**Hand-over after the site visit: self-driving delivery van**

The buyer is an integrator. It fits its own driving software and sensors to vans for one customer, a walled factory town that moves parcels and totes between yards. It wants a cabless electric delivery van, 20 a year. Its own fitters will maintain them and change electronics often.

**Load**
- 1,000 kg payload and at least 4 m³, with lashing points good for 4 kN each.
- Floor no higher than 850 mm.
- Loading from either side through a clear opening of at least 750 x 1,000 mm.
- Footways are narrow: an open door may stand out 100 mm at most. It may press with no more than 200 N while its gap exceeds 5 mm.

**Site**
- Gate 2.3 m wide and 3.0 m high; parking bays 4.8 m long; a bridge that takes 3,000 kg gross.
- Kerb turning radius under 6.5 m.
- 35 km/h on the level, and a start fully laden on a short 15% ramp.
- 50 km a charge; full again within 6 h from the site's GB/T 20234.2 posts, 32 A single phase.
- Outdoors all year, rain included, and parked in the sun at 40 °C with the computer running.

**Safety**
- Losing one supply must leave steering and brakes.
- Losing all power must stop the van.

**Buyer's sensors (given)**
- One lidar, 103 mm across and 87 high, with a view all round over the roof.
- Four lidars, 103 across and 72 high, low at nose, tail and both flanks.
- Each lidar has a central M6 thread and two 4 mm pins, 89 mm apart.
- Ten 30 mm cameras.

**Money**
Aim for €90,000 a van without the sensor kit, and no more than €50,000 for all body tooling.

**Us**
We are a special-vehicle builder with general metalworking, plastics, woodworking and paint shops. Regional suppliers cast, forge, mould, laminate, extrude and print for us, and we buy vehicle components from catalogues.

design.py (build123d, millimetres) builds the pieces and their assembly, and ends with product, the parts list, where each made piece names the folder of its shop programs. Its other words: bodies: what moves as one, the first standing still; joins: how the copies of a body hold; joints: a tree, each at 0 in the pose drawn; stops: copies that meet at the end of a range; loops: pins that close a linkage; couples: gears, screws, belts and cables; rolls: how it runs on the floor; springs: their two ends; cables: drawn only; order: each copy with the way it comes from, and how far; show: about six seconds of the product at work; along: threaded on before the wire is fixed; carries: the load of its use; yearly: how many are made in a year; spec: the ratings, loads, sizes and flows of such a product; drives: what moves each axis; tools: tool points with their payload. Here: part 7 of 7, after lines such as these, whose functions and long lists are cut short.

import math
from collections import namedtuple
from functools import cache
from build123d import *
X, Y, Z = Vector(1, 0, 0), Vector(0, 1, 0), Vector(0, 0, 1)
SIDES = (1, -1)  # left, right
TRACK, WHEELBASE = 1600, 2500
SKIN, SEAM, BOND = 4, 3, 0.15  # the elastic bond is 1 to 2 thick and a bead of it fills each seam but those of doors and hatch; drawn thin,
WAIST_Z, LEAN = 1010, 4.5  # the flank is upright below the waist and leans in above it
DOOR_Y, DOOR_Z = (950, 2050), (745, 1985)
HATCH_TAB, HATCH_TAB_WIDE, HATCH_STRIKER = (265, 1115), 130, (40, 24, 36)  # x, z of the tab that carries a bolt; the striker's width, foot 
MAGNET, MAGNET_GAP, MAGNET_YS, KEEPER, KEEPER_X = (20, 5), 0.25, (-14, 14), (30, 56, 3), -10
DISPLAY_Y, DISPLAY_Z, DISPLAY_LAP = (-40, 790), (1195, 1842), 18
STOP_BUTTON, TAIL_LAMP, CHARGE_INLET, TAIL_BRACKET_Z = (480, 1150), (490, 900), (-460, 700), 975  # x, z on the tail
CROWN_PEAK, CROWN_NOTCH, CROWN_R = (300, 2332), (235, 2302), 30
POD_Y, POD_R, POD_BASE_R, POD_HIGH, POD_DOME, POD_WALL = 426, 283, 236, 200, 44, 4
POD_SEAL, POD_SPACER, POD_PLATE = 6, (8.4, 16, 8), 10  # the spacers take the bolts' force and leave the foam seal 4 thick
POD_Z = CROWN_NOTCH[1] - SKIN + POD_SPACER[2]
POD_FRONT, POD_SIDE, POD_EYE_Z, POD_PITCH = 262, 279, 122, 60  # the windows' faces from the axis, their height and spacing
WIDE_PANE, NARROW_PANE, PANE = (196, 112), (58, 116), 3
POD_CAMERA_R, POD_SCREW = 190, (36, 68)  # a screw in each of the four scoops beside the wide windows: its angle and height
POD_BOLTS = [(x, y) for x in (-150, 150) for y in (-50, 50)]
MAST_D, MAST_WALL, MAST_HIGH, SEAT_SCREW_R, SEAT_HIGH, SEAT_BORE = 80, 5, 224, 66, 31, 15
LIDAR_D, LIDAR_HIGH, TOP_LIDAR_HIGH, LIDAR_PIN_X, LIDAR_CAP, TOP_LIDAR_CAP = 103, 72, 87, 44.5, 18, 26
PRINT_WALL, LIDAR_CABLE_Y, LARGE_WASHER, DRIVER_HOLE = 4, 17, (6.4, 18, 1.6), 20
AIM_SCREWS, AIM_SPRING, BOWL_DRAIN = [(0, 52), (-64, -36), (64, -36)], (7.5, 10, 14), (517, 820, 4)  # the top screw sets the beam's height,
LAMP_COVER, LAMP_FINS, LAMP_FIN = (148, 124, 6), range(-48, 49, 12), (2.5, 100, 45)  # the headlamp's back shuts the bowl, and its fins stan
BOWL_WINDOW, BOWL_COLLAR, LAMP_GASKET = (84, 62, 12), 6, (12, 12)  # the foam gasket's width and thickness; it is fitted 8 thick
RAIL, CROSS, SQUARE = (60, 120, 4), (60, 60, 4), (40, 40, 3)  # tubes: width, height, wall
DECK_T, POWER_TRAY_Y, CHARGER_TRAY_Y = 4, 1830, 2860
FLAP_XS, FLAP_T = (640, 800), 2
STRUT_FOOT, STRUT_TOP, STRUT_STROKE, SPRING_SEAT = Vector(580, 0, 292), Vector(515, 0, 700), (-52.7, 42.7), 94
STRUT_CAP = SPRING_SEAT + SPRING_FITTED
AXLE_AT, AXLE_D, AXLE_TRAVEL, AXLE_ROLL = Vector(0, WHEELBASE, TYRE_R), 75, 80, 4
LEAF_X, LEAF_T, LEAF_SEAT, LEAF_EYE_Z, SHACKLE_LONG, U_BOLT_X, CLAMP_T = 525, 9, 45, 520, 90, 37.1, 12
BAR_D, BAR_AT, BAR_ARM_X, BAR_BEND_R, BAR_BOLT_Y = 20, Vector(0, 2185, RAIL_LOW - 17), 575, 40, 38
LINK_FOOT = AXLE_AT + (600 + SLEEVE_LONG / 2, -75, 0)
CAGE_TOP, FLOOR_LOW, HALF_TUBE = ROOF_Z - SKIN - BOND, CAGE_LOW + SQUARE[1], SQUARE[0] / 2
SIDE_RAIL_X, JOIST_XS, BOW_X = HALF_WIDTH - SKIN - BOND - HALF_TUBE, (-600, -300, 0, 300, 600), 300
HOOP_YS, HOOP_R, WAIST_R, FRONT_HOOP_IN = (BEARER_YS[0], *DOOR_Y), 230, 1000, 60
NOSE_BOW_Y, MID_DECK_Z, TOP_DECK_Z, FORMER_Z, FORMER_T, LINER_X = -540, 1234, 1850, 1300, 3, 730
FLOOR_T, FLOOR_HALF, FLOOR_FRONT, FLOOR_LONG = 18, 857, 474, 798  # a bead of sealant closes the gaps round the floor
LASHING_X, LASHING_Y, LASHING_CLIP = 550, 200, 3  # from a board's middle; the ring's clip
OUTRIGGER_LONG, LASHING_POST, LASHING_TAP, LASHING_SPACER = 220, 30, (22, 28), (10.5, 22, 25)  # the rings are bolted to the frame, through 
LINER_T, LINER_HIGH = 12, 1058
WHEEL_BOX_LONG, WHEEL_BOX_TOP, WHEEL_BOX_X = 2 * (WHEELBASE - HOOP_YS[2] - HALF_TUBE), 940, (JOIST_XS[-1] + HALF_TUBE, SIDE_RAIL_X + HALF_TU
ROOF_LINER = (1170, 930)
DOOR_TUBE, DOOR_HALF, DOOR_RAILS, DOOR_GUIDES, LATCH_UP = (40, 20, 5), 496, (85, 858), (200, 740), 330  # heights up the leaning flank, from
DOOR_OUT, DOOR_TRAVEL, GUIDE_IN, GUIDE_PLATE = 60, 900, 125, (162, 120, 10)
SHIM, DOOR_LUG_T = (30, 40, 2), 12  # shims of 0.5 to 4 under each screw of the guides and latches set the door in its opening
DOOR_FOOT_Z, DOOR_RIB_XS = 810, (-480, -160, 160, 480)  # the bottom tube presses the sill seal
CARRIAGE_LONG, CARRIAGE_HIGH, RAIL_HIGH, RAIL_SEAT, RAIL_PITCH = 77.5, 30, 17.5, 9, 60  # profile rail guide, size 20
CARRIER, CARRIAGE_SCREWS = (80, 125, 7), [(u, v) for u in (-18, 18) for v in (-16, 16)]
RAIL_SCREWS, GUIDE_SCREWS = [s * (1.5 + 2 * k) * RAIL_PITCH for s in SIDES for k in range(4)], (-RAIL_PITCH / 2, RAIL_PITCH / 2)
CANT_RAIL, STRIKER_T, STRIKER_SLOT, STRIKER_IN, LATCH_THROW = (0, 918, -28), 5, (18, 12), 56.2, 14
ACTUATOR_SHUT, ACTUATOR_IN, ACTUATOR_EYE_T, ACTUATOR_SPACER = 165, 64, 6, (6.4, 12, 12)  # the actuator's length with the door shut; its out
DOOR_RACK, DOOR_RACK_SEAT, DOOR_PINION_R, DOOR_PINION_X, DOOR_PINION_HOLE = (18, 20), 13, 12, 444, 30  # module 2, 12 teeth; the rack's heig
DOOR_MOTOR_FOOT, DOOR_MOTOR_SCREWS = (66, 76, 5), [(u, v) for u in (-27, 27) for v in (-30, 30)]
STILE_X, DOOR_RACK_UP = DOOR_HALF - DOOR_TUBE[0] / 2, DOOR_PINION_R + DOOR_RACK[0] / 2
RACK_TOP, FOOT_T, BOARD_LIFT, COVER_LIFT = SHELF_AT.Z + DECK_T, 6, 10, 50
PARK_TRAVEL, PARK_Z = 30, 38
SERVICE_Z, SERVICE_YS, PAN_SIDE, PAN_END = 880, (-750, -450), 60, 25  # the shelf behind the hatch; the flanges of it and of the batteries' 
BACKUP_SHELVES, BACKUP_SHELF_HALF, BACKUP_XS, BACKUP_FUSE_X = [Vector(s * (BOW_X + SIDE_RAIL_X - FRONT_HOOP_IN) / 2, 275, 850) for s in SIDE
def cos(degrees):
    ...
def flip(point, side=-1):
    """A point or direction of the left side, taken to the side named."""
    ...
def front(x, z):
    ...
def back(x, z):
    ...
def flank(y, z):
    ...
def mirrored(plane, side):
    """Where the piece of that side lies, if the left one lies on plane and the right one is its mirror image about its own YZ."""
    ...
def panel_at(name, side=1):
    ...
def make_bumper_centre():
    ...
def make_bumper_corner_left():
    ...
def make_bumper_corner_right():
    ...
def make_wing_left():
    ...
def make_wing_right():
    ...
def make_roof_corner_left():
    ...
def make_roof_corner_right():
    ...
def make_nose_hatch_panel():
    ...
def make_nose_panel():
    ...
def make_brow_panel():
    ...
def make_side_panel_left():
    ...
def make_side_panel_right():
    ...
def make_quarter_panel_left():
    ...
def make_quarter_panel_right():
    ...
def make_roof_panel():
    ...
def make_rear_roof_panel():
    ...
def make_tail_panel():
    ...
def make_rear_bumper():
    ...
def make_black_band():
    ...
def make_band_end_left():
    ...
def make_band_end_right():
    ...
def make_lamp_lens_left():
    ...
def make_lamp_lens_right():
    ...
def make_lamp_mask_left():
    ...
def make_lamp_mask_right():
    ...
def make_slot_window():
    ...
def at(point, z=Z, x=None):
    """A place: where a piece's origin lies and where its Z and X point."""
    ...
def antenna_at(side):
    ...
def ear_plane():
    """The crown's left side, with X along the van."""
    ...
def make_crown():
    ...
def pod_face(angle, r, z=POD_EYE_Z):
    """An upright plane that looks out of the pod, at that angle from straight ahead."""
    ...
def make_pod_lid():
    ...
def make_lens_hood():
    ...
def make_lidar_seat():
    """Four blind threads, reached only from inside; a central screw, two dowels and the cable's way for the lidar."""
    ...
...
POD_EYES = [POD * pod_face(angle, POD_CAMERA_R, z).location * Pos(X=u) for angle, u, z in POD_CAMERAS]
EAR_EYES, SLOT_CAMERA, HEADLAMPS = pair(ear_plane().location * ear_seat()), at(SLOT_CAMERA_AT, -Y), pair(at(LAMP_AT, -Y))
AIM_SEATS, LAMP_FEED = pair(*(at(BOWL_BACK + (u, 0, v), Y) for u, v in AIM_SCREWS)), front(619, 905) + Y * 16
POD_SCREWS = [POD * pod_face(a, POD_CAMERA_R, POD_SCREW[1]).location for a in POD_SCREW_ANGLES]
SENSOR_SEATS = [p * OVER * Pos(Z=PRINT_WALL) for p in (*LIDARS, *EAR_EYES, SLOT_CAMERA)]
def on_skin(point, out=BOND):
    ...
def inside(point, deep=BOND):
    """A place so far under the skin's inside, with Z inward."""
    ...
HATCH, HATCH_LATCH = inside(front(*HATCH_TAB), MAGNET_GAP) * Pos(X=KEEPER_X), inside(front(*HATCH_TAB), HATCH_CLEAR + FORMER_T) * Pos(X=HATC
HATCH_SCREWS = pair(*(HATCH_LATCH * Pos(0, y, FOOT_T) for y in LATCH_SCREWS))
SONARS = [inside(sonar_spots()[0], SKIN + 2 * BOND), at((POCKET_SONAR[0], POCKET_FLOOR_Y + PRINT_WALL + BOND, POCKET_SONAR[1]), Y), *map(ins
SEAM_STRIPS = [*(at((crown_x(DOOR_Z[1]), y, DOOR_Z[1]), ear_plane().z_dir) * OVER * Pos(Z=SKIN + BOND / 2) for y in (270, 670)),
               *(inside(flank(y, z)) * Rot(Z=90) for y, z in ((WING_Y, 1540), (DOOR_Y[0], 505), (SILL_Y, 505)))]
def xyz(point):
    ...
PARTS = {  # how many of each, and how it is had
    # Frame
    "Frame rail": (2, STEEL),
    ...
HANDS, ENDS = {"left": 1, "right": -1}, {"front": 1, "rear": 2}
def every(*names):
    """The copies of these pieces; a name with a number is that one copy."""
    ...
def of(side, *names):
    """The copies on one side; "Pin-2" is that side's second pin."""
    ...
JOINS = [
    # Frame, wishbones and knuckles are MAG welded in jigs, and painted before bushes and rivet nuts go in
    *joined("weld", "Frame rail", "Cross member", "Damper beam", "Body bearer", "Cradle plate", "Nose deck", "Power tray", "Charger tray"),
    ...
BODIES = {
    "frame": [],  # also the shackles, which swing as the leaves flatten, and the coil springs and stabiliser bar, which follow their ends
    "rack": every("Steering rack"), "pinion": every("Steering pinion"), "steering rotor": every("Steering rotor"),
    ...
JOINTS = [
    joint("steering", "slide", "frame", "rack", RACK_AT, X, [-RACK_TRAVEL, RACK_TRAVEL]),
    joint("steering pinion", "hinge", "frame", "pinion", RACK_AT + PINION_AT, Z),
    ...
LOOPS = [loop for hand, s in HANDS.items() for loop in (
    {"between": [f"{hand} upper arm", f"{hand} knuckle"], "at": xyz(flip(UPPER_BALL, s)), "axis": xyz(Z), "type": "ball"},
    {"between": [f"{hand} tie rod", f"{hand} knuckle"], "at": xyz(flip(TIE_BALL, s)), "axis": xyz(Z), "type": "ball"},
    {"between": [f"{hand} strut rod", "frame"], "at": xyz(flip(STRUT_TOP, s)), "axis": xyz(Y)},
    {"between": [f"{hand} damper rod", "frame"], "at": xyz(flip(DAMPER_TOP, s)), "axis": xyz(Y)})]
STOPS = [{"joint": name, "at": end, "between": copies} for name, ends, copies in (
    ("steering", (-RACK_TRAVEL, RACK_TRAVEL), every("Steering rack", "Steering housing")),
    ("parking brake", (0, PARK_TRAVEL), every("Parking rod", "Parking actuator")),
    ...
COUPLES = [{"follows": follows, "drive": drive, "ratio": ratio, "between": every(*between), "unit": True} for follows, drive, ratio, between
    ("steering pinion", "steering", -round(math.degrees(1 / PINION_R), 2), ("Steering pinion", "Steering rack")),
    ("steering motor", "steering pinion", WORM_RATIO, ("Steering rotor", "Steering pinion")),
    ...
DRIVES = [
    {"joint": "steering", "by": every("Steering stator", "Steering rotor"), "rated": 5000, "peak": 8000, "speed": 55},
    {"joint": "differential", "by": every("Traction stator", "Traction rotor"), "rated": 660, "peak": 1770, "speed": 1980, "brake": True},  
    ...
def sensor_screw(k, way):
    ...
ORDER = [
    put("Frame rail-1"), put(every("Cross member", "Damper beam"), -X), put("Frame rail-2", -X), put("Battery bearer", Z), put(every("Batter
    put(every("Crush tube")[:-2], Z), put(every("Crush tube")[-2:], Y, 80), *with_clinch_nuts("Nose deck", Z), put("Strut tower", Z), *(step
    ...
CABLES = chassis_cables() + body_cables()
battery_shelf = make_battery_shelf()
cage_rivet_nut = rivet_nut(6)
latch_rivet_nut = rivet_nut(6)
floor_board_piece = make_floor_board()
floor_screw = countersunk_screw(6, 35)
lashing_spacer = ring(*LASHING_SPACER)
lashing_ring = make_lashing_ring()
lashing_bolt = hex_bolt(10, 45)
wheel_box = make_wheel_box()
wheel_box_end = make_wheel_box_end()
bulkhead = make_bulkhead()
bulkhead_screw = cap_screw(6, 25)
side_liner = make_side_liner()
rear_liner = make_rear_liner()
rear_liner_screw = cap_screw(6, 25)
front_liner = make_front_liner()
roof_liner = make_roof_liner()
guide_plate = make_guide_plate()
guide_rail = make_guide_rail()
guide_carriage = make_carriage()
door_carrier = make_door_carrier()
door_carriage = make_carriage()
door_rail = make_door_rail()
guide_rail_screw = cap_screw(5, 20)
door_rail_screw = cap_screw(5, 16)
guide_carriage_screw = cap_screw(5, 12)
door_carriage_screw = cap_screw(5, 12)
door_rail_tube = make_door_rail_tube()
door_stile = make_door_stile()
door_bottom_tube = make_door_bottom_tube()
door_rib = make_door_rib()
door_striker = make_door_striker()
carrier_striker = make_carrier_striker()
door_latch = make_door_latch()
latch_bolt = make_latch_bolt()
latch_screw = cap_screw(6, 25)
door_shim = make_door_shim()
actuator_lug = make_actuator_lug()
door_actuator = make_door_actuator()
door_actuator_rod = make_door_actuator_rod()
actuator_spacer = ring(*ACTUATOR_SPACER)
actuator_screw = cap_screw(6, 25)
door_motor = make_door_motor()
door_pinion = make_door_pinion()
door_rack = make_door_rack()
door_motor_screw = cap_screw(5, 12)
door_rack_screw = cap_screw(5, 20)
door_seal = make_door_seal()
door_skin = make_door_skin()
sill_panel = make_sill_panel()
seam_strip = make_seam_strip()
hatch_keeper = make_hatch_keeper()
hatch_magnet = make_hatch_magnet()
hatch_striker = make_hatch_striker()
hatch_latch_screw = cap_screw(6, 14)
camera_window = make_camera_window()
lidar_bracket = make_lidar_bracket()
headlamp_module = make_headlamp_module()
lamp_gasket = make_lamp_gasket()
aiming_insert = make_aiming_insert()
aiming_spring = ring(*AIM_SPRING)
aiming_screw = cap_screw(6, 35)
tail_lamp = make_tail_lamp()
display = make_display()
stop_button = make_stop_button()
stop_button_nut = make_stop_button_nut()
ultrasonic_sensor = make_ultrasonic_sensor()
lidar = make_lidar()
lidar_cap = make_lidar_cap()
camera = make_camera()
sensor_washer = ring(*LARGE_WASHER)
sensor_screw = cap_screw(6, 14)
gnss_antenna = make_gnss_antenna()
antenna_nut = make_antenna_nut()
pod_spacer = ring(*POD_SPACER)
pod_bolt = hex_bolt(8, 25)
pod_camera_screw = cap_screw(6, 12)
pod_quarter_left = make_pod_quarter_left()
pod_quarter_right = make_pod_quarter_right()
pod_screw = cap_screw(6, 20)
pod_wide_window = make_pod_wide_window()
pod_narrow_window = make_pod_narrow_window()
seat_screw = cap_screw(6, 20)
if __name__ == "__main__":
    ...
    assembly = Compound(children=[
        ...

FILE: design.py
        Pos(Z=MID_DECK_Z) * make_mid_deck(),  # Mid deck-1
        Pos(Z=SERVICE_Z - DECK_T) * make_service_shelf(),  # Service shelf-1
        *[Pos(p - Z * DECK_T) * battery_shelf for p in BACKUP_SHELVES],  # Battery shelf
        *[place * hatch_keeper for place in pair(HATCH * Pos(Z=MAGNET[1]))],  # Hatch keeper
        Pos(Z=TOP_DECK_Z) * make_top_deck(),  # Top deck-1
        Pos(Z=FORMER_Z) * make_rear_former_left(),  # Rear former left-1
        Pos(Z=FORMER_Z) * make_rear_former_right(),  # Rear former right-1
        *[place * cage_rivet_nut for place in FLOOR_NUTS + BULKHEAD_NUTS + POST_NUTS + LEDGER_NUTS],  # Cage rivet nut
        *[place * latch_rivet_nut for place in LATCH_NUTS],  # Latch rivet nut
        *[Pos(0, y, FLOOR_LOW) * floor_board_piece for y in FLOOR_YS[:2]],  # Floor board
        Pos(0, FLOOR_YS[2], FLOOR_LOW) * make_rear_floor_board(),  # Rear floor board-1
        Pos(Z=FLOOR_LOW) * make_tail_board(),  # Tail board-1
        *[p * Pos(Z=FLOOR_T) * floor_screw for p in FLOOR_NUTS + LEDGER_NUTS],  # Floor screw
        *[p * Pos(Z=-LASHING_SPACER[2]) * lashing_spacer for p in LASHINGS],  # Lashing spacer
        *[place * lashing_ring for place in LASHINGS],  # Lashing ring
        *[p * Pos(Z=LASHING_CLIP) * lashing_bolt for p in LASHINGS],  # Lashing bolt
        *[place * wheel_box for place in pair(Pos(0, WHEELBASE, WHEEL_BOX_TOP - FLAP_T), sym="y")],  # Wheel box
        *[place * wheel_box_end for place in pair(*(upright(WHEELBASE - s * (WHEEL_BOX_LONG - FLAP_T) / 2) for s in SIDES), sym="z")],  # Wheel box end
        *[place * bulkhead for place in pair(upright(HOOP_YS[0] + HALF_TUBE + LINER_T / 2), sym="z")],  # Bulkhead
        *[p * Pos(Z=LINER_T) * bulkhead_screw for p in BULKHEAD_NUTS],  # Bulkhead screw
        *[place * side_liner for place in pair(at((LINER_X - LINER_T / 2, WHEELBASE, (WHEEL_BOX_TOP + FLOOR_TOP + LINER_HIGH) / 2), X))],  # Side liner
        *[place * rear_liner for place in REAR_LINERS],  # Rear liner
        *[p * Pos(Z=LINER_T) * rear_liner_screw for p in POST_NUTS],  # Rear liner screw
        *[place * front_liner for place in pair(on_door((-JAMB - SQUARE[0], LATCH_UP, -FRONT_HOOP_IN * cos(LEAN))), sym="y")],  # Front liner
        *[Pos(0, HOOP_YS[1] - HALF_TUBE + (ROOF_LINER[1] + 2) * k, CAGE_TOP - SQUARE[1] - LINER_T / 2) * roof_liner for k in (0.5, 1.5)],  # Roof liner
        *[place * guide_plate for place in pair(*(p * Pos(Z=-SHIM[2] - GUIDE_PLATE[2] / 2) for p in GUIDE_WAYS), sym="y")],  # Guide plate
        *[place * guide_rail for place in pair(*GUIDE_WAYS, sym="y")],  # Guide rail
        *[place * guide_carriage for place in pair(*GUIDE_CARRIAGES)],  # Guide carriage
        *[place * door_carrier for place in pair(on_door(CARRIER_HEEL, -Y, -X), sym="z")],  # Door carrier
        *[place * door_carriage for place in pair(*DOOR_CARRIAGES)],  # Door carriage
        *[place * door_rail for place in pair(*DOOR_WAYS)],  # Door rail
        *[place * guide_rail_screw for place in pair(*(p * Pos(x, 0, RAIL_SEAT) for p in GUIDE_WAYS for x in GUIDE_SCREWS))],  # Guide rail screw
        *[place * door_rail_screw for place in pair(*(p * Pos(x, 0, RAIL_SEAT) for p in DOOR_WAYS for x in RAIL_SCREWS))],  # Door rail screw
        *[place * guide_carriage_screw for place in pair(*(p * Pos(u, v, CARRIAGE_HIGH + CARRIER[2]) for p in GUIDE_CARRIAGES for u, v in CARRIAGE_SCREWS))],  # Guide carriage screw
        *[place * door_carriage_screw for place in pair(*(p * Pos(u, v, CARRIAGE_HIGH + CARRIER[2]) for p in DOOR_CARRIAGES for u, v in CARRIAGE_SCREWS))],  # Door carriage screw
        *[place * door_rail_tube for place in pair(*(on_door((0, up, -DOOR_TUBE[1] / 2)) for up in DOOR_RAILS))],  # Door rail tube
        *[place * door_stile for place in pair(*(on_door((-s * STILE_X, CARRIER_HEEL.Y, -DOOR_TUBE[1] / 2)) for s in SIDES))],  # Door stile
        *[place * door_bottom_tube for place in pair(at((SIDE_RAIL_X + HALF_TUBE - DOOR_TUBE[1] / 2, DOOR.origin.Y, DOOR_FOOT_Z), X))],  # Door bottom tube
        *[place * door_rib for place in pair(*(upright(DOOR.origin.Y + x) for x in DOOR_RIB_XS), sym="z")],  # Door rib
        *[place * door_striker for place in pair(on_door((-DOOR_HALF - STRIKER_T / 2, LATCH_UP, 0), X, Y))],  # Door striker
        *[place * carrier_striker for place in pair(on_door((CARRIER_HEEL.X, LATCH_UP, 0), X, Y))],  # Carrier striker
        *[place * door_latch for place in pair(*LATCHES, sym="y")],  # Door latch
        *[place * latch_bolt for place in pair(*LATCHES, sym="y")],  # Latch bolt
        *[p * Pos(Z=SHIM[2] + FOOT_T) * latch_screw for p in LATCH_NUTS],  # Latch screw
        *[place * door_shim for place in pair(*LATCH_SHIMS, *GUIDE_SHIMS)],  # Door shim
        *[place * actuator_lug for place in pair(on_door((JAMB - DOOR_LUG_T, CARRIER_HEEL.Y, -ACTUATOR_IN - ACTUATOR_SHUT), X, Y))],  # Actuator lug
        *[place * door_actuator for place in pair(ACTUATOR_EYES[0], sym="z")],  # Door actuator
        *[place * door_actuator_rod for place in pair(ACTUATOR_EYES[0], sym="z")],  # Door actuator rod
        *[place * actuator_spacer for place in pair(*(p * OVER * Pos(Z=ACTUATOR_EYE_T / 2) for p in ACTUATOR_EYES))],  # Actuator spacer
        *[place * actuator_screw for place in pair(*(p * Pos(Z=ACTUATOR_EYE_T / 2) for p in ACTUATOR_EYES))],  # Actuator screw
        *[place * door_motor for place in pair(DOOR_MOTOR)],  # Door motor
        *[place * door_pinion for place in pair(DOOR_MOTOR)],  # Door pinion
        *[place * door_rack for place in pair(DOOR_RACK_AT)],  # Door rack
        *[place * door_motor_screw for place in pair(*(DOOR_MOTOR * Pos(u, v, DOOR_MOTOR_FOOT[2]) for u, v in DOOR_MOTOR_SCREWS))],  # Door motor screw
        *[place * door_rack_screw for place in pair(*(DOOR_RACK_AT * Pos(s * STILE_X, 0, DOOR_RACK_SEAT) for s in SIDES))],  # Door rack screw
        *[place * door_seal for place in pair(Pos(Y=sum(DOOR_Y) / 2), sym="y")],  # Door seal
        panel_at("bumper centre") * make_bumper_centre(),  # Bumper centre-1
        panel_at("bumper corner") * make_bumper_corner_left(),  # Bumper corner left-1
        panel_at("bumper corner", -1) * make_bumper_corner_right(),  # Bumper corner right-1
        panel_at("wing") * make_wing_left(),  # Wing left-1
        panel_at("wing", -1) * make_wing_right(),  # Wing right-1
        panel_at("roof corner") * make_roof_corner_left(),  # Roof corner left-1
        panel_at("roof corner", -1) * make_roof_corner_right(),  # Roof corner right-1
        panel_at("hatch") * make_nose_hatch_panel(),  # Nose hatch panel-1
        panel_at("screen") * make_nose_panel(),  # Nose panel-1
        panel_at("brow") * make_brow_panel(),  # Brow panel-1
        panel_at("side") * make_side_panel_left(),  # Side panel left-1
        panel_at("side", -1) * make_side_panel_right(),  # Side panel right-1
        *[panel_at("door", s) * door_skin for s in SIDES],  # Door skin
        *[panel_at("sill", s) * sill_panel for s in SIDES],  # Sill panel
        panel_at("quarter") * make_quarter_panel_left(),  # Quarter panel left-1
        panel_at("quarter", -1) * make_quarter_panel_right(),  # Quarter panel right-1
        panel_at("roof") * make_roof_panel(),  # Roof panel-1
        panel_at("rear roof") * make_rear_roof_panel(),  # Rear roof panel-1
        panel_at("tail") * make_tail_panel(),  # Tail panel-1
        panel_at("rear bumper") * make_rear_bumper(),  # Rear bumper-1
        panel_at("band") * make_black_band(),  # Black band-1
        panel_at("band end") * make_band_end_left(),  # Band end left-1
        panel_at("band end", -1) * make_band_end_right(),  # Band end right-1
        panel_at("lamp lens") * make_lamp_lens_left(),  # Lamp lens left-1
        panel_at("lamp lens", -1) * make_lamp_lens_right(),  # Lamp lens right-1
        panel_at("lamp mask") * make_lamp_mask_left(),  # Lamp mask left-1
        panel_at("lamp mask", -1) * make_lamp_mask_right(),  # Lamp mask right-1
        panel_at("slot window") * make_slot_window(),  # Slot window-1
        Pos() * make_crown(),  # Crown-1
        *[place * seam_strip for place in pair(*SEAM_STRIPS)],  # Seam strip
        *[place * hatch_magnet for place in pair(*(HATCH * Pos(Y=y) for y in MAGNET_YS))],  # Hatch magnet
        *[place * hatch_striker for place in pair(inside(front(HATCH_TAB[0] + HATCH_TAB_WIDE / 2 + 3, HATCH_TAB[1] + 1)), sym="y")],  # Hatch striker
        *[place * door_latch for place in pair(HATCH_LATCH, sym="y")],  # Hatch latch
        *[place * latch_bolt for place in pair(HATCH_LATCH, sym="y")],  # Hatch bolt
        *[place * hatch_latch_screw for place in HATCH_SCREWS],  # Hatch latch screw
        panel_at("hatch") * make_hatch_seal(),  # Hatch seal-1
        Pos() * make_lidar_shelf(),  # Lidar shelf-1
        Pos() * make_lamp_bowl_left(),  # Lamp bowl left-1
        Pos() * make_light_ring_left(),  # Light ring left-1
        Pos() * make_light_strip_left(),  # Light strip left-1
        ribs_at(1) * make_lamp_ribs_left(),  # Lamp ribs left-1
        Pos() * make_bumper_pocket_left(),  # Bumper pocket left-1
        mirrored(ear_plane(), 1) * make_camera_housing_left(),  # Camera housing left-1
        Pos() * make_lamp_bowl_right(),  # Lamp bowl right-1
        Pos() * make_light_ring_right(),  # Light ring right-1
        Pos() * make_light_strip_right(),  # Light strip right-1
        ribs_at(-1) * make_lamp_ribs_right(),  # Lamp ribs right-1
        Pos() * make_bumper_pocket_right(),  # Bumper pocket right-1
        mirrored(ear_plane(), -1) * make_camera_housing_right(),  # Camera housing right-1
        *[place * camera_window for place in pair(ear_plane().location * ear_face().location * Pos(Z=PANE / 2), sym="z")],  # Camera window
        Pos() * make_slot_camera_cup(),  # Slot camera cup-1
        Pos() * make_slot_camera_hood(),  # Slot camera hood-1
        *[place * lidar_bracket for place in BRACKETS],  # Lidar bracket
        *[place * headlamp_module for place in HEADLAMPS],  # Headlamp module
        *[p * Pos(Z=(AIM_SPRING[2] - BOWL_COLLAR - LAMP_GASKET[1]) / 2) * lamp_gasket for p in HEADLAMPS],  # Lamp gasket
        *[place * aiming_insert for place in AIM_SEATS],  # Aiming insert
        *[place * aiming_spring for place in AIM_SEATS],  # Aiming spring
        *[p * Pos(Z=AIM_SPRING[2] + LAMP_COVER[2]) * sensor_washer for p in AIM_SEATS],  # Aiming washer
        *[p * Pos(Z=AIM_SPRING[2] + LAMP_COVER[2] + LARGE_WASHER[2]) * aiming_screw for p in AIM_SEATS],  # Aiming screw
        *[place * tail_lamp for place in pair(on_skin(back(*TAIL_LAMP)))],  # Tail lamp
        *[place * display for place in pair(on_skin(flank(sum(DISPLAY_Y) / 2, sum(DISPLAY_Z) / 2)))],  # Display
        *[place * stop_button for place in pair(on_skin(back(*STOP_BUTTON), BOND / 3))],  # Stop button
        *[place * stop_button_nut for place in pair(on_skin(back(*STOP_BUTTON), -SKIN) * OVER)],  # Stop button nut
        on_skin(back(*CHARGE_INLET)) * make_charge_inlet(),  # Charge inlet-1
        *[place * ultrasonic_sensor for place in pair(*SONARS[1:])],  # Ultrasonic sensor
        *[place * ultrasonic_sensor for place in pair(SONARS[0])],  # Band ultrasonic sensor
        *[place * lidar for place in LIDARS],  # Lidar
        *[p * Pos(Z=LIDAR_HIGH - LIDAR_CAP) * lidar_cap for p in LIDARS],  # Lidar cap
        *[place * camera for place in [*POD_EYES, *EAR_EYES, SLOT_CAMERA]],  # Camera
        *[place * sensor_washer for place in SENSOR_SEATS],  # Sensor washer
        *[p * Pos(Z=LARGE_WASHER[2]) * sensor_screw for p in SENSOR_SEATS],  # Sensor screw
        *[antenna_at(s) * gnss_antenna for s in SIDES],  # GNSS antenna
        *[antenna_at(s) * OVER * Pos(Z=SKIN) * antenna_nut for s in SIDES],  # Antenna nut
        Pos(0, POD_Y, (CROWN_NOTCH[1] + POD_Z - POD_SEAL) / 2) * make_pod_seal(),  # Pod seal-1
        *[POD * Pos(x, y) * OVER * pod_spacer for x, y in POD_BOLTS],  # Pod spacer
        POD * make_pod_base(),  # Pod base-1
        *[at((x, POD_Y + y, CAGE_TOP + POD_POST_LONG), -Z) * pod_bolt for x, y in POD_BOLTS],  # Pod bolt
        POD * Pos(Z=POD_PLATE) * make_camera_spider(),  # Camera spider-1
        *[p * OVER * Pos(Z=FORMER_T) * pod_camera_screw for p in POD_EYES],  # Pod camera screw
        POD * Pos(Z=POD_PLATE) * make_mast(),  # Mast-1
        POD * Pos(Z=POD_PLATE + MAST_HIGH) * make_mast_flange(),  # Mast flange-1
        *[POD * Rot(Z=a) * pod_quarter_left for a in (0, 180)],  # Pod quarter left
        *[POD * Rot(Z=a) * pod_quarter_right for a in (0, 180)],  # Pod quarter right
        *[p * Pos(Z=POD_PLATE) * pod_screw for p in POD_SCREWS],  # Pod screw
        *[POD * pod_face(a, POD_FRONT - PANE).location * pod_wide_window for a in (0, 180)],  # Pod wide window
        *[POD * pod_face(a + s * POD_PITCH, POD_SIDE - PANE).location * pod_narrow_window for s in SIDES for a in (0, 180)],  # Pod narrow window
        POD_EYES[0] * Pos(Z=POD_FRONT - POD_CAMERA_R) * make_lens_hood(),  # Lens hood-1
        POD * Pos(Z=POD_HIGH) * make_pod_lid(),  # Pod lid-1
        ROOF_LIDAR * Pos(Z=-SEAT_HIGH) * make_lidar_seat(),  # Lidar seat-1
        *[POD * Rot(Z=a) * Pos(SEAT_SCREW_R, 0, POD_PLATE + MAST_HIGH) * OVER * seat_screw for a in range(0, 360, 90)],  # Seat screw
        ROOF_LIDAR * make_roof_lidar(),  # Roof lidar-1
        ROOF_LIDAR * make_roof_lidar_rotor(),  # Roof lidar rotor-1
        ROOF_LIDAR * Pos(Z=TOP_LIDAR_HIGH - TOP_LIDAR_CAP) * make_roof_lidar_cap(),  # Roof lidar cap-1
        ROOF_LIDAR * OVER * Pos(Z=SEAT_HIGH - SEAT_BORE) * cap_screw(6, 25),  # Roof lidar screw-1
    ])

product = {
    "name": "Cabless electric delivery van",
    "yearly": 20,
    "pieces": {name: entry if "bought" in entry else {"folder": name.lower().replace(" ", "_")} | entry for name, (_, entry) in PARTS.items()},
    "bodies": BODIES, "joins": JOINS, "joints": JOINTS, "loops": LOOPS, "stops": STOPS, "couples": COUPLES, "drives": DRIVES, "cables": CABLES, "order": ORDER,
    "springs": [spring for hand, s in HANDS.items() for spring in (
        {"copy": of(s, "Front spring")[0], "from": [f"{hand} strut", xyz(flip((STRUT * Pos(Z=SPRING_SEAT)).position, s))], "to": [f"{hand} strut rod", xyz(flip((STRUT * Pos(Z=STRUT_CAP)).position, s))]},
        {"copy": of(s, "Leaf spring")[0], "from": ["frame", xyz(flip(FRONT_EYE, s))], "to": ["axle", xyz(flip(AXLE_AT + (LEAF_X, 0, LEAF_SEAT), s))]})]
    + [{"copy": "Stabiliser bar-1", "from": ["frame", xyz(BAR_AT + X * LINK_FOOT.X)], "to": ["axle", [LINK_FOOT.X, LINK_FOOT.Y, BAR_AT.Z]]}],  # from its axis to the left link; it twists between both links
    "rolls": {"along": xyz(-Y), "wheels": [[f"{hand} {end} wheel", *of(s, f"Tyre-{k}")] for hand, s in HANDS.items() for end, k in ENDS.items()], "driven_by": "left rear wheel"},  # both rear wheels drive
    "tools": [{"on": "Floor board-2", "at": [0, FLOOR_YS[1], FLOOR_TOP], "payload_kg": 1000}],
    "carries": [{"on": every("Floor board", "Rear floor board"), "newtons": 9810}],
    "show": [
        {"move": {"differential": 360, "steering": 50, "left suspension": 0.3, "right suspension": 5, "roof lidar": 720}, "seconds": 1.4},
        {"move": {"differential": 720, "steering": -50, "left suspension": 5, "right suspension": 0.3, "rear suspension.slide": 40, "roof lidar": 1440}, "seconds": 1.4},
        {"move": {"differential": 900, "steering": 0, "left suspension": 0, "right suspension": 0, "rear suspension.slide": 0, "roof lidar": 1800}, "seconds": 0.8},
        {"move": {"parking brake": PARK_TRAVEL, **{f"{hand} {end} latch": LATCH_THROW for hand in HANDS for end in ENDS}}, "seconds": 0.5},
        {"move": {"left door out": DOOR_OUT, "right door out": DOOR_OUT}, "seconds": 0.5},
        {"move": {"left door": DOOR_TRAVEL, "right door": DOOR_TRAVEL}, "seconds": 1.6},
    ],
    "spec": {"grams": 1600000, "volts": 96, "watts": 36000, "loads": [{"on": "Lashing bolt-3", "newtons": 4000, "way": [0, 0, 1]}]},
}
